I'm back from a builder of inspection ROVs for harbour walls, fish farms and moorings. They need a pair of ducted electric thrusters, one of each hand so that their torque reactions cancel on the vehicle. They would take 200 pairs a year.

Each thruster must push 150 N ahead at 2,700 rpm, on no more than 500 W from the vehicle's 48 V DC. It must also push usefully astern, and stand shaft peaks of 2.8 N m on reversal. It works in sandy salt water down to 300 m, to IP68, and sees -10 to 50 °C. Divers and quay walls will give the duct sideways knocks of 100 N.

Each unit bolts to its own flat face on the vehicle with four M4 screws on a 27 x 45 mm rectangle, the long side along the thrust line. The room is 250 mm along that line, 165 mm across, and 170 mm out from the face. The pair may weigh 6.5 kg in air, without cables.

The vehicle's cable is fixed: 8.2 mm round, with two 1.5 mm² power cores and four thin signal cores. Commands come by CAN or PWM, and the thruster must stop if they are lost.

Their technicians want to replace whatever the sand wears out with the electrics left closed.

We should aim at a works cost of 2,400 euros a pair, and spend no more than 5,000 euros on tooling made only for this product.

For whoever takes this on: we are a small marine-equipment firm with welding, sheet work, CNC machining, assembly and a test tank. Around us are the usual foundries, moulders, forges, platers, grinders, printing bureaus, board assemblers and catalogue suppliers.

---

**What 150 N asks of 500 W**

At 2,700 rpm the shaft turns 45 times a second, so 1.4 N m is 2π x 45 x 1.4 = 396 W. That leaves about 100 W for losses in motor and drive. An ideal ducted propeller of 120 mm sends water out at √(150 / (1025 x 0.0113)) = 3.6 m/s and needs 150 x 3.6 / 2 = 270 W, so a real one may be 68 % efficient. At 90 mm the ideal figure is already 360 W, which no real propeller meets. I take 120 mm, three blades and a pitch of 100 mm, which advances 4.5 m/s at full speed.

A gearbox would allow a smaller motor, but it adds wear and cost. Direct drive needs a shear in the air gap of 1.4 / (2π x 0.01525² x 0.04) = 24 kPa with a 30 mm rotor and a 40 mm stack. A bought frameless motor of 52 mm outside can do that if it is well cooled. Bonded into a 58 mm steel housing, it has 3 mm of wall between it and the sea. Even if all 100 W cross there, the wall drops only about 3 K.

**Three hundred metres on a turning shaft**

The sea presses with 1025 x 9.81 x 300 = 3.0 MPa. In a dry pod a lip on a 10 mm shaft, running at 1.41 m/s, would see 4.2 MPa m/s, too much for a PTFE lip that has to last. The sea would also push the shaft inward with 236 N, more than the thrust. A magnetic coupling avoids the lip, but needs a second set of magnets and bearings that run in sandy water. A flooded motor puts its air gap there too.

So I fill the pod with insulating oil and keep it just above sea pressure. In the tail a rolling diaphragm lies on a piston of 12 mm stroke, pressed by the sea and a spring. Its effective area is π/4 x 35.5² = 990 mm². At 1.1 N/mm, and 12 to 24 mm of compression, the spring holds the oil 0.13 to 0.27 bar over the sea at any depth.

The pod holds 95 cm³. Oil swells by about 0.00075 /K, which moves the piston 0.072 mm/K. From 20 °C, oil heated to 90 °C takes 5.0 of the 6 mm on one side; cooling to -10 °C takes 2.2 mm on the other, and the rest is reserve for compression and weeping.

Two spring-energised seals of 10 x 16 x 5 sit back to back in a cartridge that screws into the nose from outside. The inner one faces the oil, the outer one keeps sand out, and grease lies between. A shut grease room would stay at surface pressure and load both lips with the whole depth, so a 0.4 mm flute past the outer seal opens it to the sea. The lips run on a wear sleeve of 316, hard-chromed and ground. If the land were part of the shaft, a scored one would mean unscrewing the cone, with end cap and drive out to make way for the guide rod. The sleeve is 21 mm long with a wall of 0.94 mm, and its 8.1 mm bore passes over the hub's 8.07 mm seat, so it slides off toward the propeller once the cartridge is out. A 6.5 x 1 O-ring in the shaft, squeezed 25 %, seals it, and the hub clamps it against a shoulder. The nut's 4 N m press about 4 / (0.2 x 0.008) = 2.5 kN through it. That is 150 MPa on the 17 mm² of its end that the hub's slot leaves, and annealed 316 yields at about 205. Grease may cut the factor to 0.15 and make it 195 MPa, so the torque must be set by measured clamp force. A loose acetal cap over the shaft's end, tapered in front, opens the lips during fitting; one goes in the box with each pair.

**Torque out, thrust back**

A key takes the torque from rotor to shaft, and a 3 mm cross pin takes it into a slot in the hub. At 2.8 N m each side of the pin sees about 2.8 / (2 x 0.0055) = 255 N, or 36 MPa in shear. Ahead thrust presses the hub onto the wear sleeve and the sleeve onto the shaft's shoulder, then goes through the circlip and a pair of 7000 angular contact bearings into a screwed retainer, the output cone, the housing and the bracket. Astern, the nut pulls the shaft, and the bearings press on the cone's own shoulder. 150 N is a small part of the 5 kN or so that these bearings are rated for. A 608 with a wave washer floats at the rear.

**A duct that can be knocked**

The duct is 148 mm outside with a throat of 123.5 mm, which leaves 1.75 mm at the blade tips. Its volume is about 213 cm³: 0.30 kg in acetal, 1.7 kg in steel. Two steel ducts would take the pair past 6.5 kg. A mould for a ring of this size would eat the tooling money, so it is turned from thick-walled tube.

Cast struts would need tooling as well. Six 4 mm rods of cold-drawn 316 do the same work and hardly block the inlet. Each stands with its full diameter nearly 7 mm deep in a reamed hole of the cone, so that its M3 stud only holds it in. I estimate 165 MPa at the worst root and 0.3 mm of movement for the 100 N knock, both still to be tested. Acetal grows more than steel: over 30 K the ring moves the rod ends about 0.2 mm, and the rods have to bend with it, by 0.2 / sin 38° = 0.32 mm. Between stiff ends that adds up to 3 x 193,000 x 4 x 0.32 / 49² = 310 MPa to the 165. It needs bar of a proven yield above the sum, or a joint at the duct that gives. Screws through steel spacers clamp rod to screw, so creep in the acetal can't loosen them.

**The pod, its bracket and the drive**

With equal pressure on both sides the walls can be thin, and 316 needs no coating that a knock could break. In still sea water it pits in crevices, as under the clamps and at the O-rings, so anodes, not yet drawn, must be added. Titanium would be lighter, but the cost aim rules it out. At 400 of each piece a year the pod's round pieces are turned from bar, with as many as possible of the faces that must run true cut in one chucking. Cone and end cap screw in by M54 x 1 behind 1.5 mm O-rings; the electronics housing is a sealed spigot with three M2.5 screws.

The propellers are milled from 316 bar. The two hands would need two casting tools, and bore, slot and balance would still be machined. Seen along the shaft the blades don't overlap, so cutters reach them from both sides.

Welding a foot to the pod would distort its bores. The bracket is instead two frames, laser-cut from 9.53 mm plate and bored to clamp the housing. A narrow spine holds their feet in line. The feet stand 79 mm from the shaft, which keeps the duct's screw heads, its outermost points, 4 mm off the vehicle's face.

The cable has no phase cores, so the drive must be in the pod. A dry room for it would need sealed passages for three phases; I put it in the oil, across the tail. Six MOSFETs cool through a pad into the steel bulkhead. The two capacitors are potted in rigid epoxy, which keeps the pressure off their lids and bungs. The motor runs without a position sensor, since a propeller needs no torque at standstill. At 48 V, 500 W is 10.4 A, within the 15 A connectors. The cable ends in an M14 gland, sealed with epoxy so that oil can't creep along the cores.

**Putting it together, and changing the seals**

Stator, electronics housing and bracket go onto the motor housing first. Shaft, bearings and rotor are built into the cone. A 6 mm rod screwed into the shaft's rear end runs in the bulkhead and keeps the magnets off the stator as the cone goes in. Then come wear sleeve with its O-ring, seal cartridge, drive, gland and end cap. The pod is pumped out, tested and filled through an M6 port, and rods, duct and propeller follow.

For new seals the oil is drained, nut, washer, propeller and pin come off, and the cartridge unscrews. A scored sleeve is then drawn off the shaft, and a new one pushed on over a new O-ring. The end cap stays shut, but nose and oil port stand open to the drive's oil room.

**Against the brief**

- Thrust of 150 N on 500 W at 2,700 rpm, and thrust astern: to be tested in the tank.
- 2.8 N m peak: met for the pin, at 36 MPa, or 72 if one side bears it all, against about 118 for yield in shear. The shaft's 6.6 mm neck under the sleeve's O-ring sees 50 MPa of torsion and up to 97 of pull from the nut, together 130 of 205; notch and fatigue are still to be worked out; the motor's peak is to be tested.
- 300 m and IP68: to be tested. The fuse, the clock and the moisture sensor lie in oil at 30 bar, for which I have no rating; each must be proved at that pressure or replaced. This is the weakest point.
- -10 to 50 °C: met for the oil's stroke; cold starting is to be tested.
- 100 N knock: not shown, as heat may bring the rods to 475 MPa; bar or joint must be settled, then tested.
- Size: met, at 219.5 mm long and, over the duct's screw heads, 150 across and at most 154 out from the face.
- Mass: about 5.8 kg estimated for the pair; to be weighed.
- M4 on 27 x 45: met. Cable: met at the gland, but it leaves toward the vehicle's face with 31 mm to spare. Turning there would bend it to a radius of about 27 mm, 3.3 times its diameter, which is tight and stays open: the builder must be asked for a hole in that face.
- CAN or PWM, with a stop on lost command: provided for in the drive; to be tested.
- Sand-worn parts changed with the electrics closed: met for propeller and duct. The sleeve's 8.1 mm bore clears the 8.07 mm seat in front of it, so it comes off with cone, end cap and drive in place. But changing seals or sleeve opens the oil room that the drive shares; whether that counts as closed is a question for the builder. Missed for the compensator's piston and diaphragm: sand reaches them through the tail's three holes, and they come out only with the end cap off, which bares the drive. Before release the holes should get a fine screen that lifts off for rinsing, to keep most of the sand out; the model has none yet. To end the miss, the drive needs a cover of its own.
- Works cost and tooling: not costed; quotes must settle both before release. Turned bar, cut plate, bought motor and seals, and no moulds or casting tools serve it; the rods' collars need a heading die.

The price of the oil is upkeep. The inner seal weeps outward, so the level has to be read through the tail and topped up. If lost oil ever lets the piston reach its stop, the sea's pressure comes back onto the seals. The tail's holes need rinsing after each dive.

design.py (build123d, millimetres) builds the pieces and their assembly, and ends with product, the parts list, where each made piece names the folder of its shop programs. Its other words: bodies: what moves as one, the first standing still; joins: how the copies of a body hold; joints: a tree, each at 0 in the pose drawn; holds_by: the pair that keeps a setting, or hand, or load; flexible: thin and springy; stops: copies that meet at the end of a range; springs: their two ends; cables: drawn only; order: each copy with the way it comes from, and how far; show: about six seconds of the product at work; stands: false if it is held, hung or bolted down; bends: pressed aside as the other moves; part_of: the larger machine; carries: the load of its use; yearly: how many are made in a year; spec: the ratings, loads, sizes and flows of such a product; drives: what moves each axis; fills: oil, gas, sand, potting or vacuum in a vessel, not drawn; tolerances: datums, sizes and fits that matter, by piece. Part 1 of 2:

FILE: design.py
"""A pair of ducted ROV thrusters, one of each hand: 120 mm propeller, direct drive, 48 V, oil-filled for 300 m."""

import functools
import math

from build123d import *

# In one thruster z is the shaft, toward the propeller; z = 0 lies at the foot of the cone; bracket and cable lie toward -x.
# A profile is a list of (diameter, z), or (diameter, z, radius) where the corner is rounded.

TILT, ROLL, AXIS_HEIGHT = 18.4, 16.6, 61.1
LIES_AT = [(-113, 2.2, 5.1), (113, -2.2, -3)]  # x, y, heading
CONE_CLOCK = [-18.5, -4.5]  # each cone stands where its thread comes tight
PROPELLER_ANGLE = [30.5, 6.5]

# ---- Pod
POD_D, HOUSING_D, ROOM_D = 60, 58, 49
NOSE_D, NOSE_Z, CONE_FOOT_Z = 23, 43, 1
LINE_Z, LINE_W = 2.6, 0.7  # the fine seam round the foot of the cone, turned as a notch
HOOK_D, HOOK_DEPTH, HOOK_Z, HOOK_ANGLE = 5.2, 4, -2.5, 270  # for the 5 mm pin of a DIN 1810 B 58-62 hook spanner, on the cone's underside
SEAM_Z, TAIL_Z, CAP_Z = -6, -70.5, -102
CAP_RIM_Z, CAP_FLOOR_Z, END_Z, END_D = -103.7, -103.5, -133, 40  # tapered tail
WAIST_D, WAIST_Z, WAIST_R = 43, -121, 30
EDGE = 0.3  # broken edges
FIT = 0.05  # play of a spigot, taken off the shaft
CORD, GROOVE_W, GROOVE_DEPTH = 1.5, 2, 1.15  # O-rings, squeezed 23 %
LEAD_IN = 1  # on the diameter and along the bore: wider than the O-ring stands
MOUTH_D, JOINT_M, JOINT_PITCH = 54.5, 54, 1  # the two screwed joints, M54 x 1
JOINT_GROOVE, JOINT_LAND, JOINT_RELIEF, JOINT_L = 1, 4, 5.5, 10.5  # along the spigot from its shoulder
SOCKET_THREAD, SOCKET_RELIEF, SOCKET_L = 4.8, 11, 12.5  # along the socket from its mouth
JOINT_RELIEF_D, SOCKET_RELIEF_D = 52.4, 54.4
TAIL_MOUTH_D, TAIL_SEAL_D, TAIL_STEP_Z = 53, 52, -64.1  # stepped, so that the O-ring passes the screw holes untouched
TAIL_SPIGOT_Z, TAIL_GROOVE_Z, TAIL_ROOM_D = -59, -60.5, 47
BULKHEAD_Z, BOSS_D = -64, 28
GUIDE_D, GUIDE_M, GUIDE_PITCH = 6, 4, 0.7  # a rod, screwed into the shaft's end, runs in the bulkhead and leads the rotor into the stator
GUIDE_CENTRE_D, GUIDE_TAPPED, GUIDE_DRILLED = 5, 7, 10  # the rod seats in the shaft's 60 degree centre
HOUSING_SCREW_Z, HOUSING_SCREW_SINK, HOUSING_SCREW_DEPTH = -66.5, 0.2, 5  # under the bracket's rear ring
HOUSING_SCREW_ANGLES, HOUSING_HOLE_D, HOUSING_HEAD_D = [90, 210, 330], 2.7, 5.6
LEAD_SLOT_X, LEAD_SLOT_L, LEAD_SLOT_W = 19.5, 15, 6.5  # passes the motor's plug
GLAND_Z, GLAND_FACE, GLAND_FACE_D, GLAND_M, GLAND_PITCH = -81, 28.5, 19.5, 14, 1  # seat and thread
GLAND_THREAD_L, GLAND_BODY_H, GLAND_FLANGE_D, GLAND_RING_D = 4, 9, 19, 14.5
GLAND_NUT_M, GLAND_NUT_H, GLAND_NUT_THREAD = 12, 10, 6.5
PLUG_M, PLUG_PITCH, PLUG_L, PLUG_FACE, PLUG_FLAT_Z = 6, 1, 6, 29.3, -87.5  # port for the vacuum test and the oil, in a flat on the underside
CAP_SPANNER_D, CAP_SPANNER_R = 4.2, 13.5  # for a face pin spanner with 4 mm pins; they pass the sea in the cap, and the oil in the diaphragm's retainer

# ---- Compensator: the pod is full of oil; in the end cap the sea and a spring press on a rolling diaphragm, and keep the oil just over sea pressure
OIL_LITRES = {"Output cone": 0.006, "Motor housing": 0.03, "Electronics housing": 0.049, "End cap": 0.01}  # insulating mineral oil, ISO VG 10; at 20 C the piston stands in the middle of its stroke
CYLINDER_D, CYLINDER_CORNER, STROKE = 38, 1, 12
PISTON_D, PISTON_L, PISTON_CROWN, PISTON_CORNER = 33, 12, 2.5, 1.5
PISTON_RIM_D, PISTON_RIM_L = 37.6, 2  # guides the piston behind the fold, and lets the water by
DIAPHRAGM_Z, DIAPHRAGM_T, FOLD_DEPTH, FOLD_R = -112, 0.5, 6.2, 1.2
BEAD_D, BEAD_W, BEAD_H, BEAD_R = 44.5, 1.4, 1.5, 0.3
BEAD_SEAT_D, BEAD_SEAT_DEPTH, BEAD_LIP_D = 45, 1.2, 40  # the retainer stops on the cap's ledge, and squeezes only the bead
DIAPHRAGM_M, DIAPHRAGM_PITCH, DIAPHRAGM_RELIEF = 48, 1, 1.5  # the retainer's thread
SPRING_D, SPRING_WIRE, SPRING_SEAT_D, SPRING_SEAT_DEPTH = 20, 1.25, 21, 1.5
GAUGE_D = 4.2  # a depth gauge on the piston reads the oil's level

# ---- Frameless motor, 12 slots and 10 poles
STATOR_D, STATOR_BORE, SLOT_FLOOR_D, STACK_Z, STACK_L, END_TURNS = 52, 31, 46, -57.5, 40, 4.5
STATOR_SEAT_D = STATOR_D + 0.04  # bond line
SLOTS, TOOTH_W, SHOE, SLOT_MOUTH = 12, 3.6, 1.2, 1.6
POLES, ROTOR_D, SLEEVE_T, MAGNET_T, ROTOR_BORE = 10, 30, 0.25, 2.75, 12
ROTOR_Z, ROTOR_L = -58, 41
KEY_W, KEY_L, KEY_Z, KEYWAY_DEPTH = 4, 20, -37.5, 2.5  # DIN 6885 A

# ---- Shaft line
THRUST_BEARING, REAR_BEARING = (10, 26, 8), (8, 22, 7)  # bore, outside, width: 7000 and 608
BEARING_Z, REAR_BEARING_Z, WAVE_HEIGHT = 3, -67, 1.2  # the wave washer is 2.06 high when free
BEARING_END_Z = BEARING_Z + 2 * THRUST_BEARING[2]
SHOULDER_D, WALL_Z = 22, 21.5  # shoulders touch the outer rings only; the cone's wall clears the circlip
RETAINER_M, RETAINER_PITCH, RETAINER_Z, RETAINER_THREAD_Z, RETAINER_BORE = 28, 1, -4.5, 1, 16
RETAINER_SPANNER_D, RETAINER_SPANNER_R, RETAINER_SPANNER_DEPTH = 2.5, 10.7, 3
CONE_FLOOR_Z, CONE_RECESS_D = -11, 29
COLLAR_D, LAND_D = 14, 9.98  # the seal land, on the wear sleeve; the shaft's shoulder behind it has the same size, and the bearings pass over that
WEAR_Z, CHROME = 23, 0.08  # the wear sleeve reaches from here to the hub, which clamps it; hard chrome left on it after grinding
WEAR_CORD, WEAR_GROOVE_Z, WEAR_GROOVE_W, WEAR_GROOVE_DEPTH, WEAR_LEAD_IN = 1, 26, 1.4, 0.75, 0.6  # the O-ring under it, squeezed 25 %
CIRCLIP_GROOVE_D, CIRCLIP_GROOVE_W = 9.6, 1.1  # DIN 471
PIN_D, PIN_L, PIN_Z, HUB_SEAT_END_Z = 3, 14, 49, 65  # the pin's hole lies in the hub's seat, well under the lips
NUT_M, NUT_PITCH, THREAD_Z, SHAFT_END_Z = 8, 1.25, 68, 86.5  # the nut is greased and takes 4 N m

# ---- Seal cartridge: it screws into the nose, behind the hub; the inner lip faces the oil, the outer one keeps sand out, each heel lies on metal
SEAL_D, SEAL_W, SEAL_OVERSIZE = 16, 5, 0.08  # a metal case in an H8 seat, ISO 6194-1
CASE_T, CASE_BEND, CASE_BORE, CASE_RIM_D = 0.3, 0.3, 11, 14.2  # its rim is rolled down on the PTFE, which can then neither turn nor shrink loose
HEEL_H, HEEL_PLAY, LIP_T, LIP_H, LIP_SQUEEZE = 2, 0.2, 0.3, 4.5, 0.2
SHAFT_HOLE_D = 10.3  # behind the outer seal: too close for the PTFE to creep in
CARRIER_Z, NOSE_BORE, CARRIER_M, CARRIER_PITCH = 25, 21, 20, 1  # the bore's floor shuts the inner seal in
CARRIER_THREAD_Z, CARRIER_RELIEF, CARRIER_RELIEF_D = 31, 1.5, 18.4
CARRIER_GROOVES = [35, 38]  # the thread draws both O-rings out to the mouth
GREASE_D, WEB_Z, OUTER_SEAL_Z = 14, 33, 35.5  # grease between the lips; the web backs the outer seal
CARRIER_SLOT_W, CARRIER_SLOT_DEPTH = 3.2, 2  # for a tubular key
VENT_D, VENT_R, VENT_Z = 2.4, 7.2, 32.8  # a flute past the outer seal keeps the grease at sea pressure, so that neither lip bears the depth

# ---- Propeller
PROPELLER_D, BLADES, BLADE_Z = 120, 3, 55
PITCH = 100  # loads the motor fully at its rated speed
HUB_D, HUB_Z, HUB_END_Z = 22.5, 44, 70
HUB_BORE = 8.1  # of hub and wear sleeve, which passes over the hub's seat
PIN_SLOT_L, PIN_SLOT_W, PIN_SLOT_DEPTH = 17.5, 3.2, 7
ROOT_T, TIP_T, EDGE_T = 4, 1.6, 0.6  # blade thickness
ROOT_FILLET, ROOT_MEETS, EDGE_FILLET = 5, 20, 4.2  # the root's fillet meets the hub at 20 degrees; large enough for the cutters
# radius, and the angles of leading and trailing edge from the blade's middle line
OUTLINE = [(10, -31, 42), (16, -33.5, 39), (25, -32.7, 34.8), (36, -29.8, 30.4), (48, -25.9, 26), (60, -21.8, 21.7)]
WASHER_D, WASHER_BORE, WASHER_T, WASHER_CHAMFER = 20, 8.4, 3, 0.5

# ---- Duct and rods
RODS, ROD_D, ROD_SLANT, ROD_ENTRY_R, ROD_ENTRY_Z = 6, 4, 38, 29.3, 1.5
ROD_FLOOR, ROD_SEAT = -7.5, 49  # along the rod, from where it enters the pod
ROD_M, ROD_PITCH, ROD_STUD = 3, 0.5, 5
DUCT_M, DUCT_PITCH, DUCT_SCREW_L, ROD_TAPPED, ROD_DRILLED = 2.5, 0.45, 10, 5.5, 7.5
STUD_CORE, STUD_RELIEF = 2.3, 1.3
ROD_PILOT_D = 4.03  # reamed, two diameters deep: the full rod takes the bending, and the stud only holds it in
PILOT_DRILL_D, PILOT_UNREAMED, ROD_TIP_D, ROD_TIP_L = 3.9, 0.5, 3.8, 0.7  # the rod's end clears what the reamer leaves
STUD_TAPPED, STUD_DRILLED = 6, 7  # in the cone
ROD_COLLAR_D, ROD_COLLAR_T, ROD_FLATS = 6, 1.2, 5
DUCT_D, THROAT_D, INLET_Z, OUTLET_Z, OUTLET_D = 148, 123.5, 27.5, 81.5, 141
DUCT_TAPER_Z, THROAT_END_Z, OUTLET_BORE = 40, 66, 129.5
DUCT_HOLE_D, DUCT_RECESS_D, DUCT_WASHER_D, CAPTIVE_T = 4.1, 9, 8, 0.6
SPACER_D, SPACER_BORE, SPACER_L = 4, 2.7, 5  # each screw clamps steel on steel through the acetal
SCREW_SEAT = ROD_SEAT + SPACER_L

# ---- Bracket
FRAME_T, FRAME_W, RING_D, RING_BORE, FOOT_X = 9.53, 39, 64, 58.03, -79  # 3/8 inch plate
FRAME_Z = [-24.5, -69.5]
WINDOW_X, WINDOW_W, WINDOW_RADII = (-70.5, -37.5), 34, (2, 4)
RING_FILLET, FOOT_CORNER = 4, 1
FOOT_HOLE_Y, FOOT_M, FOOT_PITCH = 13.5, 4, 0.7  # four M4 on 27 x 45
SLIT_W, PINCH_X, PINCH_SEAT_Y, PINCH_TAPPED_Y = 1.6, -33.3, 9, -9
PINCH_M, PINCH_PITCH, PINCH_HOLE_D, PINCH_RECESS_D = 3, 0.5, 3.4, 6
SPINE_W, SPINE_T = 9.8, 4.76  # 3/16 inch plate
POCKET_W, POCKET_DEPTH, SPINE_LAP = 10, 5.2, 3.2  # each end lies in a pocket under a foot, and is screwed this far in from the frame's face
SPINE_M, SPINE_PITCH, SPINE_SCREW_L, SPINE_HOLE_D, SPINE_HEAD_D, SPINE_SINK = 3, 0.5, 8, 3.4, 6.72, 0.1  # ISO 10642 M3

# ---- Drive
BOARD_D, BOARD_T, STANDOFF_L, BOARD_M, BOARD_PITCH = 48, 1.6, 5, 2.5, 0.45
STANDOFF_AF, STANDOFF_STUD, STANDOFF_DEPTH, BOARD_SCREW_L, BOARD_WASHER_D = 5, 6, 3.5, 5, 6
PAD_T = 4.5  # squeezed to 4
BOARD_Z, BOARD_HOLE_D = TAIL_Z - STANDOFF_L, 2.7
STANDOFFS = [(-20, 0), (11.5, 16.5), (11.5, -16.5)]
LEAD_X, LEAD_PITCH, NOTCH_X, NOTCH_W = 21.5, 2.4, 20, 9
FET_X, FET_PITCH, FET_SIZE = 3, 5.8, (6, 5, 1)
FETS = [(FET_X, (k - 2.5) * FET_PITCH) for k in range(6)]
POWER_AT, PHASE_AT, SIGNAL_AT = (-13.5, -10), (11.5, 0), (-14.5, 10)
POWER_PINS, PHASE_PINS, PIN_HOLE_D = [(-2.5, 0), (2.5, 0)], [(0, -3.5), (0, 0), (0, 3.5)], 1.8
CAPACITORS, CAPACITOR_PITCH = [(-6.3, -17.3), (-5.8, 17.7)], 5
CUP_D, CUP_H, CUP_WALL, CUP_LITRES = 11, 20, 0.4, 0.0004  # each capacitor is potted in rigid epoxy, which keeps the oil's pressure off its lid and bung
SOCKET_H, PLUG_H, SIGNAL_SOCKET_H, SIGNAL_PLUG_H = 9.4, 4.6, 4.2, 3
CABLE_D, CORE_D, LEAD_D, CORE_Z = 8.2, 2.3, 1.6, GLAND_Z - 1.3  # the cores pass clear of a board screw

UP, DOWN = (Align.CENTER, Align.CENTER, Align.MIN), (Align.CENTER, Align.CENTER, Align.MAX)


def on_rod(s):
    """Radius and z of the point s along a rod."""
    return ROD_ENTRY_R + s * math.cos(math.radians(ROD_SLANT)), ROD_ENTRY_Z + s * math.sin(math.radians(ROD_SLANT))


def rod_places(s):
    """The six places at s along the rods, z pointing outward."""
    r, z = on_rod(s)
    return [Rot(0, 0, k * 360 / RODS) * Pos(r, 0, z) * Rot(0, 90 - ROD_SLANT, 0) for k in range(RODS)]


def radial(angle, r, z):
    """A place on the pod's wall, z pointing outward."""
    return Rot(0, 0, angle) * Pos(r, 0, z) * Rot(0, 90, 0)


def inlet_d(z):
    """The duct's inlet cone, which is square to the rods and seats their collars."""
    r, seat = on_rod(ROD_SEAT)
    return 2 * (r + (seat - z) * math.tan(math.radians(ROD_SLANT)))


def cone_d(z):
    return POD_D + (NOSE_D - POD_D) * (z - CONE_FOOT_Z) / (NOSE_Z - CONE_FOOT_Z)


def spigot(z, way):
    """Outside of a screwed joint, from its shoulder at z: land, O-ring groove, land, relief, thread."""
    land, floor = MOUTH_D - FIT, MOUTH_D - 2 * GROOVE_DEPTH
    steps = [(land, 0), (land, JOINT_GROOVE), (floor, JOINT_GROOVE), (floor, JOINT_GROOVE + GROOVE_W), (land, JOINT_GROOVE + GROOVE_W), (land, JOINT_LAND),
             (JOINT_RELIEF_D, JOINT_LAND), (JOINT_RELIEF_D, JOINT_RELIEF), (JOINT_M, JOINT_RELIEF), (JOINT_M, JOINT_L - 0.7), (JOINT_M - 1.4, JOINT_L)]
    return [(d, z + way * t) for d, t in steps]


def socket(z, way):
    """Inside of a screwed joint, from its mouth at z: lead-in, seal bore, thread, relief."""
    steps = [(MOUTH_D + LEAD_IN, 0), (MOUTH_D, LEAD_IN), (MOUTH_D, SOCKET_THREAD), (JOINT_M, SOCKET_THREAD), (JOINT_M, SOCKET_RELIEF), (SOCKET_RELIEF_D, SOCKET_RELIEF), (SOCKET_RELIEF_D, SOCKET_L)]
    return [(d, z + way * t) for d, t in steps]


def groove(d, bore, z):
    """An O-ring groove from z upward, in a spigot of diameter d."""
    return [(d, z), (bore - 2 * GROOVE_DEPTH, z), (bore - 2 * GROOVE_DEPTH, z + GROOVE_W), (d, z + GROOVE_W)]


def section(profile):
    """The half section of a round piece, to revolve about z."""
    with BuildSketch(Plane.XZ, mode=Mode.PRIVATE) as half:
        with BuildLine():
            Polyline(*[(p[0] / 2, p[1]) for p in profile], close=True)
        make_face()
        for d, z, radius in (p for p in profile if len(p) == 3):
            fillet(half.vertices().sort_by_distance((d / 2, z, 0))[0], radius)
    return half.sketch


# ---- Profiles
THROAT_Z = INLET_Z + (inlet_d(INLET_Z) - THROAT_D) / 2 / math.tan(math.radians(ROD_SLANT))
DUCT_OUTSIDE = [(DUCT_D, INLET_Z, 2), (DUCT_D, DUCT_TAPER_Z), (OUTLET_D, OUTLET_Z, 1.5)]
DUCT_INSIDE = [(inlet_d(INLET_Z), INLET_Z, 1.5), (THROAT_D, THROAT_Z, 18), (THROAT_D, THROAT_END_Z, 60), (OUTLET_BORE, OUTLET_Z, 5)]

CONE_OUTSIDE = [(NOSE_D, NOSE_Z), (cone_d(LINE_Z + LINE_W), LINE_Z + LINE_W), (cone_d(LINE_Z + LINE_W), LINE_Z), (cone_d(LINE_Z), LINE_Z),
                (POD_D, CONE_FOOT_Z, 3), (POD_D, SEAM_Z + EDGE), (POD_D - 2 * EDGE, SEAM_Z)]
CONE_INSIDE = [(ROOM_D, SEAM_Z - JOINT_L), (ROOM_D, CONE_FLOOR_Z), (CONE_RECESS_D, CONE_FLOOR_Z), (CONE_RECESS_D, RETAINER_Z), (RETAINER_M, RETAINER_Z), (RETAINER_M, RETAINER_THREAD_Z),
               (RETAINER_M + 0.4, RETAINER_THREAD_Z), (RETAINER_M + 0.4, BEARING_Z - 0.5), (THRUST_BEARING[1] + LEAD_IN, BEARING_Z - 0.5), (THRUST_BEARING[1], BEARING_Z - 0.5 + LEAD_IN),
               (THRUST_BEARING[1], BEARING_END_Z), (SHOULDER_D, BEARING_END_Z), (SHOULDER_D, WALL_Z), (SHAFT_HOLE_D, WALL_Z)]
NOSE_THREAD_Z, NOSE_RELIEF_Z, NOSE_RELIEF_D = CARRIER_THREAD_Z + 0.5, CARRIER_Z + CARRIER_RELIEF, CARRIER_M + 0.4
NOSE_INSIDE = [(NOSE_BORE + LEAD_IN, NOSE_Z), (NOSE_BORE, NOSE_Z - LEAD_IN), (NOSE_BORE, NOSE_THREAD_Z), (CARRIER_M, NOSE_THREAD_Z), (CARRIER_M, NOSE_RELIEF_Z),
               (NOSE_RELIEF_D, NOSE_RELIEF_Z), (NOSE_RELIEF_D, CARRIER_Z), (SHAFT_HOLE_D, CARRIER_Z)]

RIB_Z = STACK_Z - 1  # the stator's shoulder
HOUSING_OUTSIDE = [(HOUSING_D - 2 * EDGE, SEAM_Z), (HOUSING_D, SEAM_Z - EDGE), (HOUSING_D, TAIL_Z + EDGE), (HOUSING_D - 2 * EDGE, TAIL_Z)]
HOUSING_TAIL = [(TAIL_MOUTH_D + 0.6, TAIL_Z), (TAIL_MOUTH_D, TAIL_Z + 0.8), (TAIL_MOUTH_D, TAIL_STEP_Z), (TAIL_SEAL_D, TAIL_STEP_Z + LEAD_IN), (TAIL_SEAL_D, RIB_Z), (ROOM_D, RIB_Z)]
HOUSING_SEAT = [(STATOR_D + 1, SEAM_Z - SOCKET_L), (STATOR_SEAT_D, SEAM_Z - SOCKET_L - 0.5), (STATOR_SEAT_D, STACK_Z), (ROOM_D, STACK_Z)]

TAIL_SPIGOT_D, TAIL_LAND_D = TAIL_MOUTH_D - FIT, TAIL_SEAL_D - FIT
WAVE_Z = REAR_BEARING_Z - WAVE_HEIGHT
TAIL_OUTSIDE = [(POD_D - 2 * EDGE, CAP_Z), (POD_D, CAP_Z + EDGE), (POD_D, TAIL_Z - 0.5), (POD_D - 1, TAIL_Z), (TAIL_SPIGOT_D, TAIL_Z),
                (TAIL_SPIGOT_D, TAIL_STEP_Z - EDGE), (TAIL_LAND_D, TAIL_STEP_Z - EDGE + LEAD_IN),
                *groove(TAIL_LAND_D, TAIL_SEAL_D, TAIL_GROOVE_Z - GROOVE_W), (TAIL_LAND_D, TAIL_SPIGOT_Z - 0.5), (TAIL_LAND_D - 1, TAIL_SPIGOT_Z)]
TAIL_SEAT = [(REAR_BEARING[1] + 1, TAIL_SPIGOT_Z), (REAR_BEARING[1], TAIL_SPIGOT_Z - 0.5), (REAR_BEARING[1], WAVE_Z), (GUIDE_D, WAVE_Z)]
TAIL_ROOM = [(ROOM_D, CAP_Z + SOCKET_L), (ROOM_D, TAIL_Z), (GUIDE_D, TAIL_Z)]

LEDGE_Z, CYLINDER_FLOOR_Z = DIAPHRAGM_Z + BEAD_SEAT_DEPTH, DIAPHRAGM_Z - PISTON_L - STROKE / 2
CAP_RELIEF_D, CAP_RELIEF_Z = DIAPHRAGM_M + 0.4, LEDGE_Z + DIAPHRAGM_RELIEF
SPRING_Z, SPRING_END_Z = CYLINDER_FLOOR_Z - SPRING_SEAT_DEPTH, DIAPHRAGM_Z - PISTON_CROWN
CAP_OUTSIDE = [(GAUGE_D, END_Z), (END_D, END_Z, 3), (WAIST_D, WAIST_Z, WAIST_R), (POD_D, CAP_RIM_Z, 4), (POD_D, CAP_Z - EDGE), (POD_D - 2 * EDGE, CAP_Z)]
CAP_INSIDE = [(ROOM_D, CAP_Z + JOINT_L), (ROOM_D, CAP_FLOOR_Z), (DIAPHRAGM_M, CAP_FLOOR_Z), (DIAPHRAGM_M, CAP_RELIEF_Z), (CAP_RELIEF_D, CAP_RELIEF_Z), (CAP_RELIEF_D, LEDGE_Z),
              (BEAD_SEAT_D, LEDGE_Z), (BEAD_SEAT_D, DIAPHRAGM_Z), (CYLINDER_D, DIAPHRAGM_Z, CYLINDER_CORNER), (CYLINDER_D, CYLINDER_FLOOR_Z)]
CAP_SPRING_SEAT = [(SPRING_SEAT_D, CYLINDER_FLOOR_Z), (SPRING_SEAT_D, SPRING_Z), (GAUGE_D, SPRING_Z)]

LIP_Z, EMPTY_Z = DIAPHRAGM_Z + DIAPHRAGM_T, DIAPHRAGM_Z + DIAPHRAGM_T + STROKE / 2  # the retainer's web stops the piston short of the leads
DIAPHRAGM_RETAINER_OUTSIDE = [(BEAD_LIP_D, LIP_Z, EDGE), (BEAD_LIP_D, LEDGE_Z), (DIAPHRAGM_M - 1.4, LEDGE_Z), (DIAPHRAGM_M, LEDGE_Z + 0.7), (DIAPHRAGM_M, CAP_FLOOR_Z - 0.7), (DIAPHRAGM_M - 1.4, CAP_FLOOR_Z)]
DIAPHRAGM_RETAINER_INSIDE = [(CYLINDER_D - 2 * DIAPHRAGM_T, LIP_Z), (CYLINDER_D - 2 * DIAPHRAGM_T, EMPTY_Z)]
PISTON_OUTSIDE = [(PISTON_RIM_D - 1, -PISTON_L), (PISTON_RIM_D, 0.5 - PISTON_L), (PISTON_RIM_D, PISTON_RIM_L - PISTON_L), (PISTON_D, PISTON_RIM_L - PISTON_L), (PISTON_D, 0, PISTON_CORNER)]

CARRIER_D, CARRIER_LAND_Z = NOSE_BORE - FIT, CARRIER_THREAD_Z + CARRIER_RELIEF
CARRIER_OUTSIDE = [(CARRIER_M - 1.4, CARRIER_Z), (CARRIER_M, CARRIER_Z + 0.7), (CARRIER_M, CARRIER_THREAD_Z), (CARRIER_RELIEF_D, CARRIER_THREAD_Z), (CARRIER_RELIEF_D, CARRIER_LAND_Z),
                   (CARRIER_D - 2 * EDGE, CARRIER_LAND_Z), (CARRIER_D, CARRIER_LAND_Z + EDGE), *(p for z in CARRIER_GROOVES for p in groove(CARRIER_D, NOSE_BORE, z)),
                   (CARRIER_D, NOSE_Z - EDGE), (CARRIER_D - 2 * EDGE, NOSE_Z)]
OUTER_SEAT = [(SEAL_D + 0.6, NOSE_Z), (SEAL_D, NOSE_Z - 0.8), (SEAL_D, OUTER_SEAL_Z), (SHAFT_HOLE_D, OUTER_SEAL_Z)]
INNER_SEAT = [(SEAL_D + 0.4, CARRIER_Z), (SEAL_D, CARRIER_Z + 0.6), (SEAL_D, CARRIER_Z + SEAL_W + EDGE), (GREASE_D, CARRIER_Z + SEAL_W + EDGE), (GREASE_D, WEB_Z), (SHAFT_HOLE_D, WEB_Z)]

RETAINER_OUTSIDE = [(RETAINER_M - 1.4, RETAINER_Z), (RETAINER_M, RETAINER_Z + 0.7), (RETAINER_M, RETAINER_THREAD_Z - 0.7), (RETAINER_M - 1.4, RETAINER_THREAD_Z), (25.5, RETAINER_THREAD_Z), (25.5, BEARING_Z)]
RETAINER_INSIDE = [(SHOULDER_D, BEARING_Z), (SHOULDER_D, BEARING_Z - 1), (RETAINER_BORE, BEARING_Z - 1), (RETAINER_BORE, RETAINER_Z)]

ROTOR_SEAT_D, JOURNAL_D, REAR_JOURNAL_D = ROTOR_BORE - 0.03, THRUST_BEARING[0] + 0.005, REAR_BEARING[0] + 0.005  # bond line; k5
COLLAR_Z, REAR_SHOULDER_Z = ROTOR_Z + ROTOR_L, REAR_BEARING_Z + REAR_BEARING[2]
SHAFT_REAR = [(REAR_JOURNAL_D - 1, REAR_BEARING_Z), (REAR_JOURNAL_D, REAR_BEARING_Z + 0.5), (REAR_JOURNAL_D, REAR_SHOULDER_Z), (ROTOR_SEAT_D - 1, REAR_SHOULDER_Z), (ROTOR_SEAT_D, REAR_SHOULDER_Z + 0.5),
              (ROTOR_SEAT_D, COLLAR_Z), (COLLAR_D, COLLAR_Z)]
HUB_SEAT_D, LAND_Z = HUB_BORE - 0.03, BEARING_END_Z + CIRCLIP_GROOVE_W
WEAR_FLOOR_D, WEAR_GROOVE_END_Z = HUB_BORE - 2 * WEAR_GROOVE_DEPTH, WEAR_GROOVE_Z + WEAR_GROOVE_W
SHAFT_FRONT = [(NUT_M - 1.6, SHAFT_END_Z), (NUT_M, SHAFT_END_Z - 0.8), (NUT_M, HUB_SEAT_END_Z + 1), (HUB_SEAT_D, HUB_SEAT_END_Z),
               (HUB_SEAT_D, WEAR_GROOVE_END_Z), (WEAR_FLOOR_D, WEAR_GROOVE_END_Z), (WEAR_FLOOR_D, WEAR_GROOVE_Z), (HUB_SEAT_D, WEAR_GROOVE_Z), (HUB_SEAT_D, WEAR_Z), (LAND_D, WEAR_Z), (LAND_D, LAND_Z),
               (CIRCLIP_GROOVE_D, LAND_Z), (CIRCLIP_GROOVE_D, BEARING_END_Z), (JOURNAL_D, BEARING_END_Z), (JOURNAL_D, BEARING_Z), (COLLAR_D, BEARING_Z)]
CENTRE_DEPTH = GUIDE_CENTRE_D / 2 / math.tan(math.radians(30))

WEAR_PROFILE = [(HUB_BORE + WEAR_LEAD_IN, WEAR_Z), (LAND_D, WEAR_Z), (LAND_D, HUB_Z - EDGE / 2), (LAND_D - EDGE, HUB_Z), (HUB_BORE, HUB_Z), (HUB_BORE, WEAR_Z + WEAR_LEAD_IN)]

HUB_INSIDE = [(HUB_BORE, HUB_Z), (HUB_BORE, HUB_END_Z)]

ROD_L = ROD_SEAT - ROD_FLOOR
ROD_STUD_PROFILE = [(STUD_CORE, -ROD_STUD), (ROD_M, -ROD_STUD + 0.35), (ROD_M, -STUD_RELIEF), (STUD_CORE, -STUD_RELIEF), (STUD_CORE, 0), (ROD_TIP_D, 0), (ROD_TIP_D, ROD_TIP_L), (ROD_D, ROD_TIP_L + EDGE)]


# ---- Made pieces
def make_duct():
    with BuildPart() as duct:
        revolve(section(DUCT_OUTSIDE + DUCT_INSIDE[::-1]), Axis.Z)
        with Locations(*rod_places(SCREW_SEAT)):
            Cylinder(DUCT_RECESS_D / 2, 12, align=UP, mode=Mode.SUBTRACT)
            Cylinder(DUCT_HOLE_D / 2, 10, align=DOWN, mode=Mode.SUBTRACT)
    return duct.part


def make_rod():
    with BuildPart() as rod:
        neck = ROD_L - ROD_COLLAR_T
        revolve(section([(0, -ROD_STUD), *ROD_STUD_PROFILE, (ROD_D, neck), (ROD_COLLAR_D, neck), (ROD_COLLAR_D, ROD_L), (0, ROD_L)]), Axis.Z)
        with Locations((0, ROD_FLATS / 2 + 1, ROD_L), (0, -ROD_FLATS / 2 - 1, ROD_L)):
            Box(ROD_COLLAR_D, 2, ROD_COLLAR_T, align=DOWN, mode=Mode.SUBTRACT)  # spanner flats
        revolve(section(tapped(DUCT_M, DUCT_PITCH, ROD_L, ROD_TAPPED, ROD_DRILLED)), Axis.Z, mode=Mode.SUBTRACT)
    return rod.part


def tapped(m, pitch, z, thread, drilled):
    """A blind tapped hole from z downward, with its drill's point."""
    core = m - pitch
    return [(0, z), (m, z), (m, z - thread), (core, z - thread), (core, z - drilled), (0, z - drilled - 0.3 * core)]


def spanner_hole(d, depth):
    with BuildPart(mode=Mode.PRIVATE) as hole:
        revolve(section([(0, 0), (d, 0), (d, depth), (0, depth + 0.3 * d)]), Axis.Z)
    return hole.part


def blind_hole(m, pitch, thread, drilled):
    with BuildPart(mode=Mode.PRIVATE) as hole:
        revolve(section(tapped(m, pitch, 0, thread, drilled)), Axis.Z)
    return hole.part


HOOK = radial(HOOK_ANGLE, POD_D / 2, HOOK_Z)
PORT = radial(270, PLUG_FACE, GLAND_Z)
SPANNER_PINS = [(CAP_SPANNER_R, 0), (-CAP_SPANNER_R, 0)]


def make_output_cone():
    stud_hole, hook_hole = blind_hole(ROD_M, ROD_PITCH, STUD_TAPPED, STUD_DRILLED), spanner_hole(HOOK_D, HOOK_DEPTH)
    with BuildPart() as cone:
        revolve(section(CONE_OUTSIDE + spigot(SEAM_Z, -1) + CONE_INSIDE + NOSE_INSIDE[::-1]), Axis.Z)
        with Locations(*rod_places(ROD_FLOOR + PILOT_UNREAMED)):
            Cylinder(ROD_PILOT_D / 2, 12, align=UP, mode=Mode.SUBTRACT)
            Cylinder(PILOT_DRILL_D / 2, PILOT_UNREAMED, align=DOWN, mode=Mode.SUBTRACT)  # the rod seats on this floor
        with Locations(*rod_places(ROD_FLOOR)):
            add(stud_hole, mode=Mode.SUBTRACT)
        with Locations(HOOK * Rot(180, 0, 0)):
            add(hook_hole, mode=Mode.SUBTRACT)
    return cone.part


def make_motor_housing():
    with BuildPart() as housing:
        revolve(section(HOUSING_OUTSIDE + HOUSING_TAIL + (socket(SEAM_Z, -1) + HOUSING_SEAT)[::-1]), Axis.Z)
        with Locations(*[radial(a, HOUSING_D / 2, HOUSING_SCREW_Z) for a in HOUSING_SCREW_ANGLES]):
            CounterSinkHole(HOUSING_HOLE_D / 2, HOUSING_HEAD_D / 2 + HOUSING_SCREW_SINK, 4, 90)  # ISO 10642 M2.5
    return housing.part


def make_electronics_housing():
    screw_hole = blind_hole(BOARD_M, BOARD_PITCH, HOUSING_SCREW_DEPTH, HOUSING_SCREW_DEPTH + 1)
    with BuildPart() as tail:
        revolve(section(TAIL_OUTSIDE + TAIL_SEAT + (socket(CAP_Z, 1) + TAIL_ROOM)[::-1]), Axis.Z)
        with BuildSketch(Plane.XY.offset(BULKHEAD_Z)):
            Circle(TAIL_ROOM_D / 2)
            Circle(BOSS_D / 2, mode=Mode.SUBTRACT)
        extrude(amount=TAIL_SPIGOT_Z - BULKHEAD_Z, mode=Mode.SUBTRACT)  # room for the end turns
        with BuildSketch(Plane.XY.offset(BULKHEAD_Z)):
            with Locations((LEAD_SLOT_X, 0)):
                SlotOverall(LEAD_SLOT_L, LEAD_SLOT_W, rotation=90)
            with Locations(*STANDOFFS):
                Circle(BOARD_M / 2)
        extrude(amount=TAIL_Z - BULKHEAD_Z, mode=Mode.SUBTRACT)
        with Locations(*[radial(a, TAIL_SPIGOT_D / 2, HOUSING_SCREW_Z) for a in HOUSING_SCREW_ANGLES]):
            add(screw_hole, mode=Mode.SUBTRACT)
        with Locations(radial(180, GLAND_FACE, GLAND_Z)):
            Cylinder(GLAND_FACE_D / 2, 3, align=UP, mode=Mode.SUBTRACT)
            Cylinder(GLAND_M / 2, 8, align=DOWN, mode=Mode.SUBTRACT)
        with Locations((0, -PLUG_FACE, PLUG_FLAT_Z)):
            Box(POD_D, POD_D, TAIL_Z - PLUG_FLAT_Z, align=(Align.CENTER, Align.MAX, Align.MIN), mode=Mode.SUBTRACT)  # seat of the plug's seal
        with Locations(PORT):
            Cylinder(PLUG_M / 2, 8, align=DOWN, mode=Mode.SUBTRACT)
    return tail.part


def make_end_cap():
    with BuildPart() as cap:
        revolve(section(CAP_OUTSIDE + spigot(CAP_Z, 1) + CAP_INSIDE + CAP_SPRING_SEAT), Axis.Z)
        with Locations(*[(x, y, END_Z) for x, y in SPANNER_PINS]):
            Hole(CAP_SPANNER_D / 2)
    return cap.part


def make_diaphragm_retainer():
    with BuildPart() as retainer:
        revolve(section([*DIAPHRAGM_RETAINER_OUTSIDE, (0, CAP_FLOOR_Z), (0, EMPTY_Z), *DIAPHRAGM_RETAINER_INSIDE[::-1]]), Axis.Z)
        with Locations(*[(x, y, CAP_FLOOR_Z) for x, y in SPANNER_PINS]):
            Hole(CAP_SPANNER_D / 2)
    return retainer.part


def make_compensator_piston():
    with BuildPart() as piston:
        revolve(section([(0, -PISTON_L), *PISTON_OUTSIDE, (0, 0)]), Axis.Z)
        with Locations((0, 0, -PISTON_CROWN)):
            Cylinder(SPRING_SEAT_D / 2, PISTON_L, align=DOWN, mode=Mode.SUBTRACT)
    return piston.part


def make_seal_carrier():
    with BuildPart() as carrier:
        revolve(section(CARRIER_OUTSIDE + OUTER_SEAT + INNER_SEAT[::-1]), Axis.Z)
        with Locations((0, 0, NOSE_Z)):
            Box(CARRIER_SLOT_W, NOSE_D, CARRIER_SLOT_DEPTH, align=DOWN, mode=Mode.SUBTRACT)
        with Locations((0, VENT_R, VENT_Z)):
            Cylinder(VENT_D / 2, NOSE_Z - VENT_Z, align=UP, mode=Mode.SUBTRACT)
    return carrier.part


def make_bearing_retainer():
    hole = spanner_hole(RETAINER_SPANNER_D, RETAINER_SPANNER_DEPTH)
    with BuildPart() as retainer:
        revolve(section(RETAINER_OUTSIDE + RETAINER_INSIDE), Axis.Z)
        with Locations((RETAINER_SPANNER_R, 0, RETAINER_Z), (-RETAINER_SPANNER_R, 0, RETAINER_Z)):
            add(hole, mode=Mode.SUBTRACT)
    return retainer.part


def make_shaft():
    guide_hole = blind_hole(GUIDE_M, GUIDE_PITCH, GUIDE_TAPPED, GUIDE_DRILLED)
    with BuildPart() as shaft:
        revolve(section([(0, REAR_BEARING_Z + CENTRE_DEPTH), (GUIDE_CENTRE_D, REAR_BEARING_Z), *SHAFT_REAR, *SHAFT_FRONT[::-1], (0, SHAFT_END_Z)]), Axis.Z)
        with Locations(Pos(0, 0, REAR_BEARING_Z) * Rot(180, 0, 0)):
            add(guide_hole, mode=Mode.SUBTRACT)
        with BuildSketch(Plane.YZ.offset(ROTOR_BORE / 2 - KEYWAY_DEPTH)):
            with Locations((0, KEY_Z)):
                SlotOverall(KEY_L, KEY_W, rotation=90)
        extrude(amount=KEY_W, mode=Mode.SUBTRACT)
        with Locations(radial(0, 0, PIN_Z)):
            Cylinder(PIN_D / 2, PIN_L, mode=Mode.SUBTRACT)
    return shaft.part


def make_wear_sleeve():
    with BuildPart() as sleeve:
        revolve(section(WEAR_PROFILE), Axis.Z)
    return sleeve.part


def blade_faces(r, angle):
    """Heights of a right-hand blade's back and face: a true screw, thickest in the middle of its chord, with a fillet at the root."""
    span = min(max((r - HUB_D / 2) / (PROPELLER_D / 2 - HUB_D / 2), 0), 1)
    (_, lead_0, trail_0), (_, lead_1, trail_1) = OUTLINE[0], OUTLINE[-1]
    lead, trail = lead_0 + (lead_1 - lead_0) * span**2, trail_0 + (trail_1 - trail_0) * span
    chord = min(abs(2 * angle - lead - trail) / (trail - lead) / 1.3, 1)
    thick = EDGE_T + (ROOT_T + (TIP_T - ROOT_T) * span - EDGE_T) * math.cos(chord * math.pi / 2) ** 2
    inside = max(ROOT_FILLET * math.cos(math.radians(ROOT_MEETS)) - (r - HUB_D / 2), 0)
    half = (thick / 2 + ROOT_FILLET - math.sqrt(ROOT_FILLET**2 - inside**2)) * math.hypot(1, PITCH / (2 * math.pi * r))
    middle = BLADE_Z + PITCH * angle / 360
    return middle - half, middle + half


def blade_section(angle):
    """The blade cut by a plane through the shaft, from inside the hub to beyond the tip."""
    root, tip = HUB_D / 2 - 0.2, PROPELLER_D / 2 + 1
    radii = [root + (tip - root) * (k / 20) ** 2.2 for k in range(21)]  # closest in the fillet
    with BuildSketch(Plane.XZ.rotated((0, 0, angle)), mode=Mode.PRIVATE) as cut:
        with BuildLine():
            for side in (0, 1):
                Spline(*[(r, blade_faces(r, angle)[side]) for r in radii])
            for r in (root, tip):
                Line(*[(r, z) for z in blade_faces(r, angle)])
        make_face()
    return cut.sketch


def blade_outline():
    """One blade and the hub, seen along the shaft."""
    at = lambda r, angle: (r * math.cos(math.radians(angle)), r * math.sin(math.radians(angle)))
    with BuildSketch(Plane.XY.offset(HUB_Z), mode=Mode.PRIVATE) as outline:
        with BuildLine():
            lead = Spline(*[at(r, a) for r, a, _ in OUTLINE])
            trail = Spline(*[at(r, a) for r, _, a in OUTLINE])
            ThreePointArc(lead @ 1, (PROPELLER_D / 2, 0), trail @ 1)
            Line(lead @ 0, trail @ 0)
        make_face()
        Circle(HUB_D / 2)
        fillet([v for v in outline.vertices() if v.X > 0 and abs(v.Y) > 1 and abs(math.hypot(v.X, v.Y) - HUB_D / 2) < 0.01], EDGE_FILLET)
    return outline.sketch


@functools.cache
def make_right_hand_propeller():
    with BuildPart() as blade:
        loft([blade_section(angle) for angle in range(-55, 61, 5)])
        extrude(blade_outline(), HUB_END_Z - HUB_Z, dir=(0, 0, 1), mode=Mode.INTERSECT)
    with BuildPart() as propeller:
        with Locations((0, 0, HUB_Z)):
            Cylinder(HUB_D / 2, HUB_END_Z - HUB_Z, align=UP)
        with PolarLocations(0, BLADES):
            add(blade.part)
        revolve(section([(0, HUB_Z), *HUB_INSIDE, (0, HUB_END_Z)]), Axis.Z, mode=Mode.SUBTRACT)
        with BuildSketch(Plane.XY.offset(HUB_Z)):
            SlotOverall(PIN_SLOT_L, PIN_SLOT_W)
        extrude(amount=PIN_SLOT_DEPTH, mode=Mode.SUBTRACT)
    return propeller.part


def make_left_hand_propeller():
    right_hand = make_right_hand_propeller()
    with BuildPart() as propeller:
        add(right_hand)
        mirror(about=Plane.XZ, mode=Mode.REPLACE)
    return propeller.part


def make_propeller_washer():
    with BuildPart() as washer:
        Cylinder(WASHER_D / 2, WASHER_T, align=UP)
        chamfer(washer.edges().group_by(Axis.Z)[-1], WASHER_CHAMFER)
        Hole(WASHER_BORE / 2)
    return washer.part


PINCH = Pos(PINCH_X, 0, FRAME_T / 2) * Rot(-90, 0, 0)
FOOT_HOLES = [Pos(FOOT_X, y, FRAME_T / 2) * Rot(0, -90, 0) for y in (-FOOT_HOLE_Y, FOOT_HOLE_Y)]
POCKET_X, POCKET_Z = FOOT_X + POCKET_DEPTH, FRAME_T - SPINE_LAP


def frame_outline(foot=FOOT_X):
    """The bracket frame's ring and arm, without their openings."""
    with BuildSketch(mode=Mode.PRIVATE) as outline:
        Circle(RING_D / 2)
        Rectangle(-foot, FRAME_W, align=(Align.MAX, Align.CENTER))
        corners = outline.vertices().group_by(Axis.X)
        fillet(corners[1], RING_FILLET)
        fillet(outline.vertices().group_by(Axis.X)[0], FOOT_CORNER)
    return outline.sketch


def frame_window():
    with BuildSketch(mode=Mode.PRIVATE) as window:
        with Locations((sum(WINDOW_X) / 2, 0)):
            Rectangle(WINDOW_X[1] - WINDOW_X[0], WINDOW_W)
        for side, radius in zip((0, -1), WINDOW_RADII):
            fillet(window.vertices().group_by(Axis.X)[side], radius)
    return window.sketch


def make_bracket_frame():
    pinch_hole = blind_hole(PINCH_M, PINCH_PITCH, -PINCH_TAPPED_Y, 2 - PINCH_TAPPED_Y)
    with BuildPart() as frame:
        extrude(frame_outline(), FRAME_T)
        extrude(frame_window(), FRAME_T, mode=Mode.SUBTRACT)
        Cylinder(RING_BORE / 2, FRAME_T, align=UP, mode=Mode.SUBTRACT)
        chamfer(frame.edges(Select.LAST).filter_by(GeomType.CIRCLE), 2 * EDGE)  # leads the housing in
        Box(-WINDOW_X[1] + 1, SLIT_W, FRAME_T, align=(Align.MAX, Align.CENTER, Align.MIN), mode=Mode.SUBTRACT)
        with Locations(PINCH):
            add(pinch_hole, mode=Mode.SUBTRACT)
            Cylinder(PINCH_HOLE_D / 2, PINCH_SEAT_Y, align=UP, mode=Mode.SUBTRACT)
            with Locations((0, 0, PINCH_SEAT_Y)):
                Cylinder(PINCH_RECESS_D / 2, FRAME_W / 2, align=UP, mode=Mode.SUBTRACT)
        with Locations(*FOOT_HOLES):
            Cylinder(FOOT_M / 2, WINDOW_X[0] - FOOT_X + 0.5, align=DOWN, mode=Mode.SUBTRACT)
        with BuildSketch(Plane.YZ.offset(FOOT_X)):
            with Locations((0, FRAME_T)):
                SlotCenterToCenter(2 * SPINE_LAP, POCKET_W, rotation=90)
        extrude(amount=POCKET_DEPTH, mode=Mode.SUBTRACT)
        with Locations(radial(180, -POCKET_X, POCKET_Z)):
            Cylinder(SPINE_M / 2, WINDOW_X[0] - POCKET_X, align=DOWN, mode=Mode.SUBTRACT)
    return frame.part


SPINE_L = FRAME_Z[0] - FRAME_Z[1] - FRAME_T + 2 * SPINE_LAP  # from screw to screw
SPINE_HOLES = [Pos(x, 0, SPINE_T) for x in (-SPINE_L / 2, SPINE_L / 2)]


def spine_outline():
    with BuildSketch(mode=Mode.PRIVATE) as outline:
        SlotCenterToCenter(SPINE_L, SPINE_W)
    return outline.sketch


def make_bracket_spine():
    with BuildPart() as spine:
        extrude(spine_outline(), SPINE_T)
        with Locations(*SPINE_HOLES):
            CounterSinkHole(SPINE_HOLE_D / 2, SPINE_HEAD_D / 2 + SPINE_SINK, SPINE_T, 90)
    return spine.part

def board_outline():
    """The board, seen from its capacitors' side, with the notch for the motor's leads."""
    with BuildSketch(mode=Mode.PRIVATE) as outline:
        Circle(BOARD_D / 2)
        with Locations((NOTCH_X + 5, 0)):
            RectangleRounded(10, NOTCH_W, 1.5, mode=Mode.SUBTRACT)
    return outline.sketch


def make_drive_board():
    with BuildPart() as board:
        extrude(board_outline(), BOARD_T)
        with Locations(*[(x, -y) for x, y in STANDOFFS]):
            Hole(BOARD_HOLE_D / 2)
        with Locations(*[(at[0] + x, -at[1] - y) for at, pins in ((POWER_AT, POWER_PINS), (PHASE_AT, PHASE_PINS)) for x, y in pins]):
            Hole(PIN_HOLE_D / 2)
    return board.part


# ---- Bought pieces
def make_motor_stator():
    with BuildPart() as stator:
        with BuildSketch():
            Circle(STATOR_BORE / 2 + SHOE)
            with PolarLocations(STATOR_BORE / 2, SLOTS, 180 / SLOTS):
                Rectangle(4 * SHOE, SLOT_MOUTH, mode=Mode.SUBTRACT)
            with PolarLocations(STATOR_BORE / 2, SLOTS):
                Rectangle((SLOT_FLOOR_D - STATOR_BORE) / 2 + 1, TOOTH_W, align=(Align.MIN, Align.CENTER))
            Circle(STATOR_BORE / 2, mode=Mode.SUBTRACT)
        extrude(amount=STACK_L)
        revolve(section([(SLOT_FLOOR_D, 0), (STATOR_D - 1, 0), (STATOR_D, 0.5), (STATOR_D, STACK_L), (SLOT_FLOOR_D, STACK_L)]), Axis.Z)
    return stator.part


def make_motor_winding():
    inner, outer, side = STATOR_BORE / 2 + SHOE + 0.5, SLOT_FLOOR_D / 2 - 0.6, 2.5
    with BuildPart() as coil:
        with BuildSketch(Plane.YZ.offset(inner)):
            with Locations((0, STACK_L / 2)):
                RectangleRounded(TOOTH_W + 2 * side, STACK_L + 2 * END_TURNS - 1, 4)
                RectangleRounded(TOOTH_W, STACK_L + 3, 1.5, mode=Mode.SUBTRACT)
        extrude(amount=outer - inner)
    with BuildPart() as winding:
        with PolarLocations(0, SLOTS):
            add(coil.part)
        revolve(section([(2 * inner + 3, -END_TURNS), (2 * outer + 0.6, -END_TURNS), (2 * outer + 0.6, 1.5 - END_TURNS), (2 * inner + 3, 1.5 - END_TURNS)]), Axis.Z)  # star point and phase links
    return winding.part


def make_motor_rotor():
    outer = ROTOR_D / 2 - SLEEVE_T
    with BuildPart() as rotor:
        Cylinder(outer, ROTOR_L, align=UP)
        with PolarLocations(outer, POLES, 180 / POLES):
            Box(2 * MAGNET_T, 1, ROTOR_L, align=UP, mode=Mode.SUBTRACT)  # between the magnets
        revolve(section([(0, 0), (ROTOR_BORE, 0), (ROTOR_BORE, ROTOR_L - 0.5), (ROTOR_BORE + 1, ROTOR_L), (0, ROTOR_L)]), Axis.Z, mode=Mode.SUBTRACT)
        Box(ROTOR_BORE / 2 + 1.8, KEY_W, ROTOR_L, align=(Align.MIN, Align.CENTER, Align.MIN), mode=Mode.SUBTRACT)
    return rotor.part


def make_magnet_sleeve():
    with BuildPart() as sleeve:
        Cylinder(ROTOR_D / 2, ROTOR_L, align=UP)
        Hole(ROTOR_D / 2 - SLEEVE_T)
    return sleeve.part


def make_rotor_key():
    with BuildPart() as key:
        with BuildSketch():
            SlotOverall(KEY_L, KEY_W)
        extrude(amount=KEY_W)
    return key.part


def ball_race(bore, outside):
    """Radius of the pitch circle and of a ball."""
    return (bore + outside) / 4, 0.14 * (outside - bore)


def make_inner_ring(bore, outside, width):
    pitch, ball = ball_race(bore, outside)
    with BuildPart() as ring:
        Cylinder(pitch - 0.65 * ball, width, align=UP)
        Hole(bore / 2)
        chamfer(ring.edges().filter_by(GeomType.CIRCLE).group_by(SortBy.RADIUS)[0], EDGE)
        with Locations((0, 0, width / 2)):
            Torus(pitch, ball + 0.01, mode=Mode.SUBTRACT)
    return ring.part


def make_outer_ring(bore, outside, width):
    pitch, ball = ball_race(bore, outside)
    land, lip = 2 * pitch + 1.3 * ball, 2 * pitch - 1.3 * ball + 0.2
    half = [(lip, 0.7), (lip, EDGE), (land, EDGE), (land, 0), (outside - 2 * EDGE, 0), (outside, EDGE)]
    with BuildPart() as ring:
        revolve(section([(land, 0.7), *half, *[(d, width - z) for d, z in half[::-1]], (land, width - 0.7)]), Axis.Z)
        with Locations((0, 0, width / 2)):
            Torus(pitch, ball)
    return ring.part


CASE_D = SEAL_D + SEAL_OVERSIZE
CASE_INSIDE = [(CASE_D - 2 * CASE_T, CASE_T, CASE_BEND), (CASE_D - 2 * CASE_T, SEAL_W - CASE_T, CASE_BEND), (CASE_RIM_D, SEAL_W - CASE_T)]


def make_shaft_seal_case():
    """Its heel stands on z = 0; its open side faces +z."""
    bend = CASE_BEND + CASE_T
    with BuildPart() as case:
        revolve(section([(CASE_BORE, 0), (CASE_D, 0, bend), (CASE_D, SEAL_W, bend), (CASE_RIM_D, SEAL_W), *CASE_INSIDE[::-1], (CASE_BORE, CASE_T)]), Axis.Z)
    return case.part


def make_shaft_seal():
    """As it lies in its case, with its lip toward +z. Without its spring"""
    root, tip = LAND_D + HEEL_PLAY, LAND_D - LIP_SQUEEZE
    with BuildPart() as seal:
        revolve(section([(root, CASE_T), *CASE_INSIDE, (CASE_RIM_D, HEEL_H), (root + 2 * LIP_T, HEEL_H), (tip + 2 * LIP_T, LIP_H), (tip, LIP_H), (root, HEEL_H)]), Axis.Z)
    return seal.part


def make_diaphragm():
    """In the middle of its stroke: flange and crown lie on z = 0, the oil is above and the fabric's side below."""
    t = DIAPHRAGM_T
    sea = [(0, 0), (PISTON_D, 0, PISTON_CORNER), (PISTON_D, -FOLD_DEPTH, FOLD_R), (CYLINDER_D, -FOLD_DEPTH, FOLD_R), (CYLINDER_D, 0, CYLINDER_CORNER)]
    bead = [(BEAD_D, 0), (BEAD_D, BEAD_H, BEAD_R), (BEAD_D - 2 * BEAD_W, BEAD_H, BEAD_R), (BEAD_D - 2 * BEAD_W, t)]
    oil = [(CYLINDER_D - 2 * t, t, CYLINDER_CORNER + t), (CYLINDER_D - 2 * t, t - FOLD_DEPTH, FOLD_R - t), (PISTON_D + 2 * t, t - FOLD_DEPTH, FOLD_R - t), (PISTON_D + 2 * t, t, PISTON_CORNER + t), (0, t)]
    with BuildPart() as diaphragm:
        revolve(section(sea + bead + oil), Axis.Z)
    return diaphragm.part


def make_compensator_spring():
    with BuildPart() as spring:
        Cylinder(SPRING_D / 2, SPRING_END_Z - SPRING_Z, align=UP)
        Hole(SPRING_D / 2 - SPRING_WIRE)
    return spring.part


def make_circlip():
    inner = CIRCLIP_GROOVE_D / 2
    with BuildPart() as ring:
        with BuildSketch():
            with Locations((0, 0.36)):
                Circle(inner + 1.44)
            with Locations((-2.7, -0.6 * inner), (2.7, -0.6 * inner)):
                Rectangle(3, inner + 3.3, align=(Align.CENTER, Align.MAX))
            Circle(inner + 3.3, mode=Mode.INTERSECT)
            Circle(inner, mode=Mode.SUBTRACT)
            Rectangle(2.4, inner + 6.6, align=(Align.CENTER, Align.MAX), mode=Mode.SUBTRACT)
            with Locations((-2.7, -6), (2.7, -6)):
                Circle(0.75, mode=Mode.SUBTRACT)
        extrude(amount=1)
    return ring.part


def make_wave_washer():
    wave = (WAVE_HEIGHT - 0.3) / 2
    rim = lambda r: Edge.make_spline([(r * math.cos(a), r * math.sin(a), wave + wave * math.cos(3 * a)) for a in (math.radians(10 * k) for k in range(36))], periodic=True)
    with BuildPart() as washer:
        extrude(Face.make_surface_from_curves(rim(8.9), rim(10.8)), amount=0.3, dir=(0, 0, 1))
    return washer.part


def make_o_ring(bore, cord=CORD):
    with BuildPart() as ring:
        Torus((bore + cord) / 2, cord / 2)
    return ring.part


def make_screw(m, length, head, key, top):
    """A socket screw: head is its profile from the shank outward and up to the height top."""
    tip = 0.12 * m
    with BuildPart() as screw:
        revolve(section([(0, -length), (m - 2 * tip, -length), (m, tip - length), *head, (0, top)]), Axis.Z)
        with BuildSketch(Plane.XY.offset(top)):
            RegularPolygon(key / 2, 6, major_radius=False)
        extrude(amount=-0.45 * m, mode=Mode.SUBTRACT)
    return screw.part


def make_cap_screw(m, length, d, key):
    return make_screw(m, length, [(m, 0), (d, 0), (d, 0.9 * m), (0.91 * d, m)], key, m)


def make_washer_screw(m, length, washer):
    """ISO 10644: a pan head screw and its captive washer, as one; the washer's underside is at z = 0."""
    t, top = CAPTIVE_T, CAPTIVE_T + 0.84 * m
    return make_screw(m, length - t, [(m, 0), (washer, 0), (washer, t), (2 * m, t), (2 * m, top - 0.2 * m, 0.3 * m), (m, top)], 0.8 * m, top)


def make_countersunk_screw(m, length, head, key):
    return make_screw(m, length, [(m, (m - head) / 2), (head, 0)], key, 0)


def make_duct_spacer():
    with BuildPart() as spacer:
        Cylinder(SPACER_D / 2, SPACER_L, align=UP)
        Hole(SPACER_BORE / 2)
    return spacer.part


def make_test_plug():
    return make_screw(PLUG_M, PLUG_L, [(PLUG_M, 0), (10.5, 0), (10.5, 0.5), (8.6, 2.7, 4), (4.8, 3.3)], 4, 3.3)


def make_plug_seal():
    with BuildPart() as ring:
        Cylinder(5.5, 1, align=UP)
        Hole(3.35)
    return ring.part


def make_propeller_nut():
    with BuildPart() as nut:
        with BuildSketch():
            RegularPolygon(6.5, 6, major_radius=False)
        extrude(amount=9.2)
        revolve(section([(NUT_M, 0), (13, 0), (15.2, 0.8), (15.2, 6), (13, 6.8), (12.2, 6.8), (12.2, 9.2, 1), (NUT_M, 9.2)]), Axis.Z, mode=Mode.INTERSECT)
    return nut.part


def make_drive_pin():
    with BuildPart() as pin:
        Cylinder(PIN_D / 2, PIN_L, align=UP)
        chamfer(pin.edges().filter_by(GeomType.CIRCLE), EDGE)
    return pin.part


def make_gland_body():
    with BuildPart() as body:
        with BuildSketch(Plane.XY.offset(2)):
            RegularPolygon(8, 6, major_radius=False)
        extrude(amount=GLAND_BODY_H - 2)
        revolve(section([(0, 2), (18, 2), (18, GLAND_BODY_H - 0.6), (16, GLAND_BODY_H), (0, GLAND_BODY_H)]), Axis.Z, mode=Mode.INTERSECT)
        revolve(section([(0, -GLAND_THREAD_L), (GLAND_M - 1, -GLAND_THREAD_L), (GLAND_M, 0.5 - GLAND_THREAD_L), (GLAND_M, GROOVE_DEPTH),
                         (GLAND_RING_D + 3.5, GROOVE_DEPTH), (GLAND_RING_D + 3.5, 0), (GLAND_FLANGE_D, 0), (GLAND_FLANGE_D, 2), (GLAND_NUT_M, 2), (GLAND_NUT_M, GLAND_BODY_H + 7), (0, GLAND_BODY_H + 7)]), Axis.Z)
        Hole(CABLE_D / 2)
    return body.part


def make_gland_nut():
    with BuildPart() as nut:
        with BuildSketch():
            RegularPolygon(7, 6, major_radius=False)
        extrude(amount=GLAND_NUT_H)
        revolve(section([(GLAND_NUT_M, 0), (14, 0), (16.4, 0.7), (16.4, GLAND_NUT_H - 1.2), (12.5, GLAND_NUT_H), (CABLE_D, GLAND_NUT_H),
                         (CABLE_D, GLAND_NUT_THREAD), (GLAND_NUT_M, GLAND_NUT_THREAD)]), Axis.Z, mode=Mode.INTERSECT)
    return nut.part
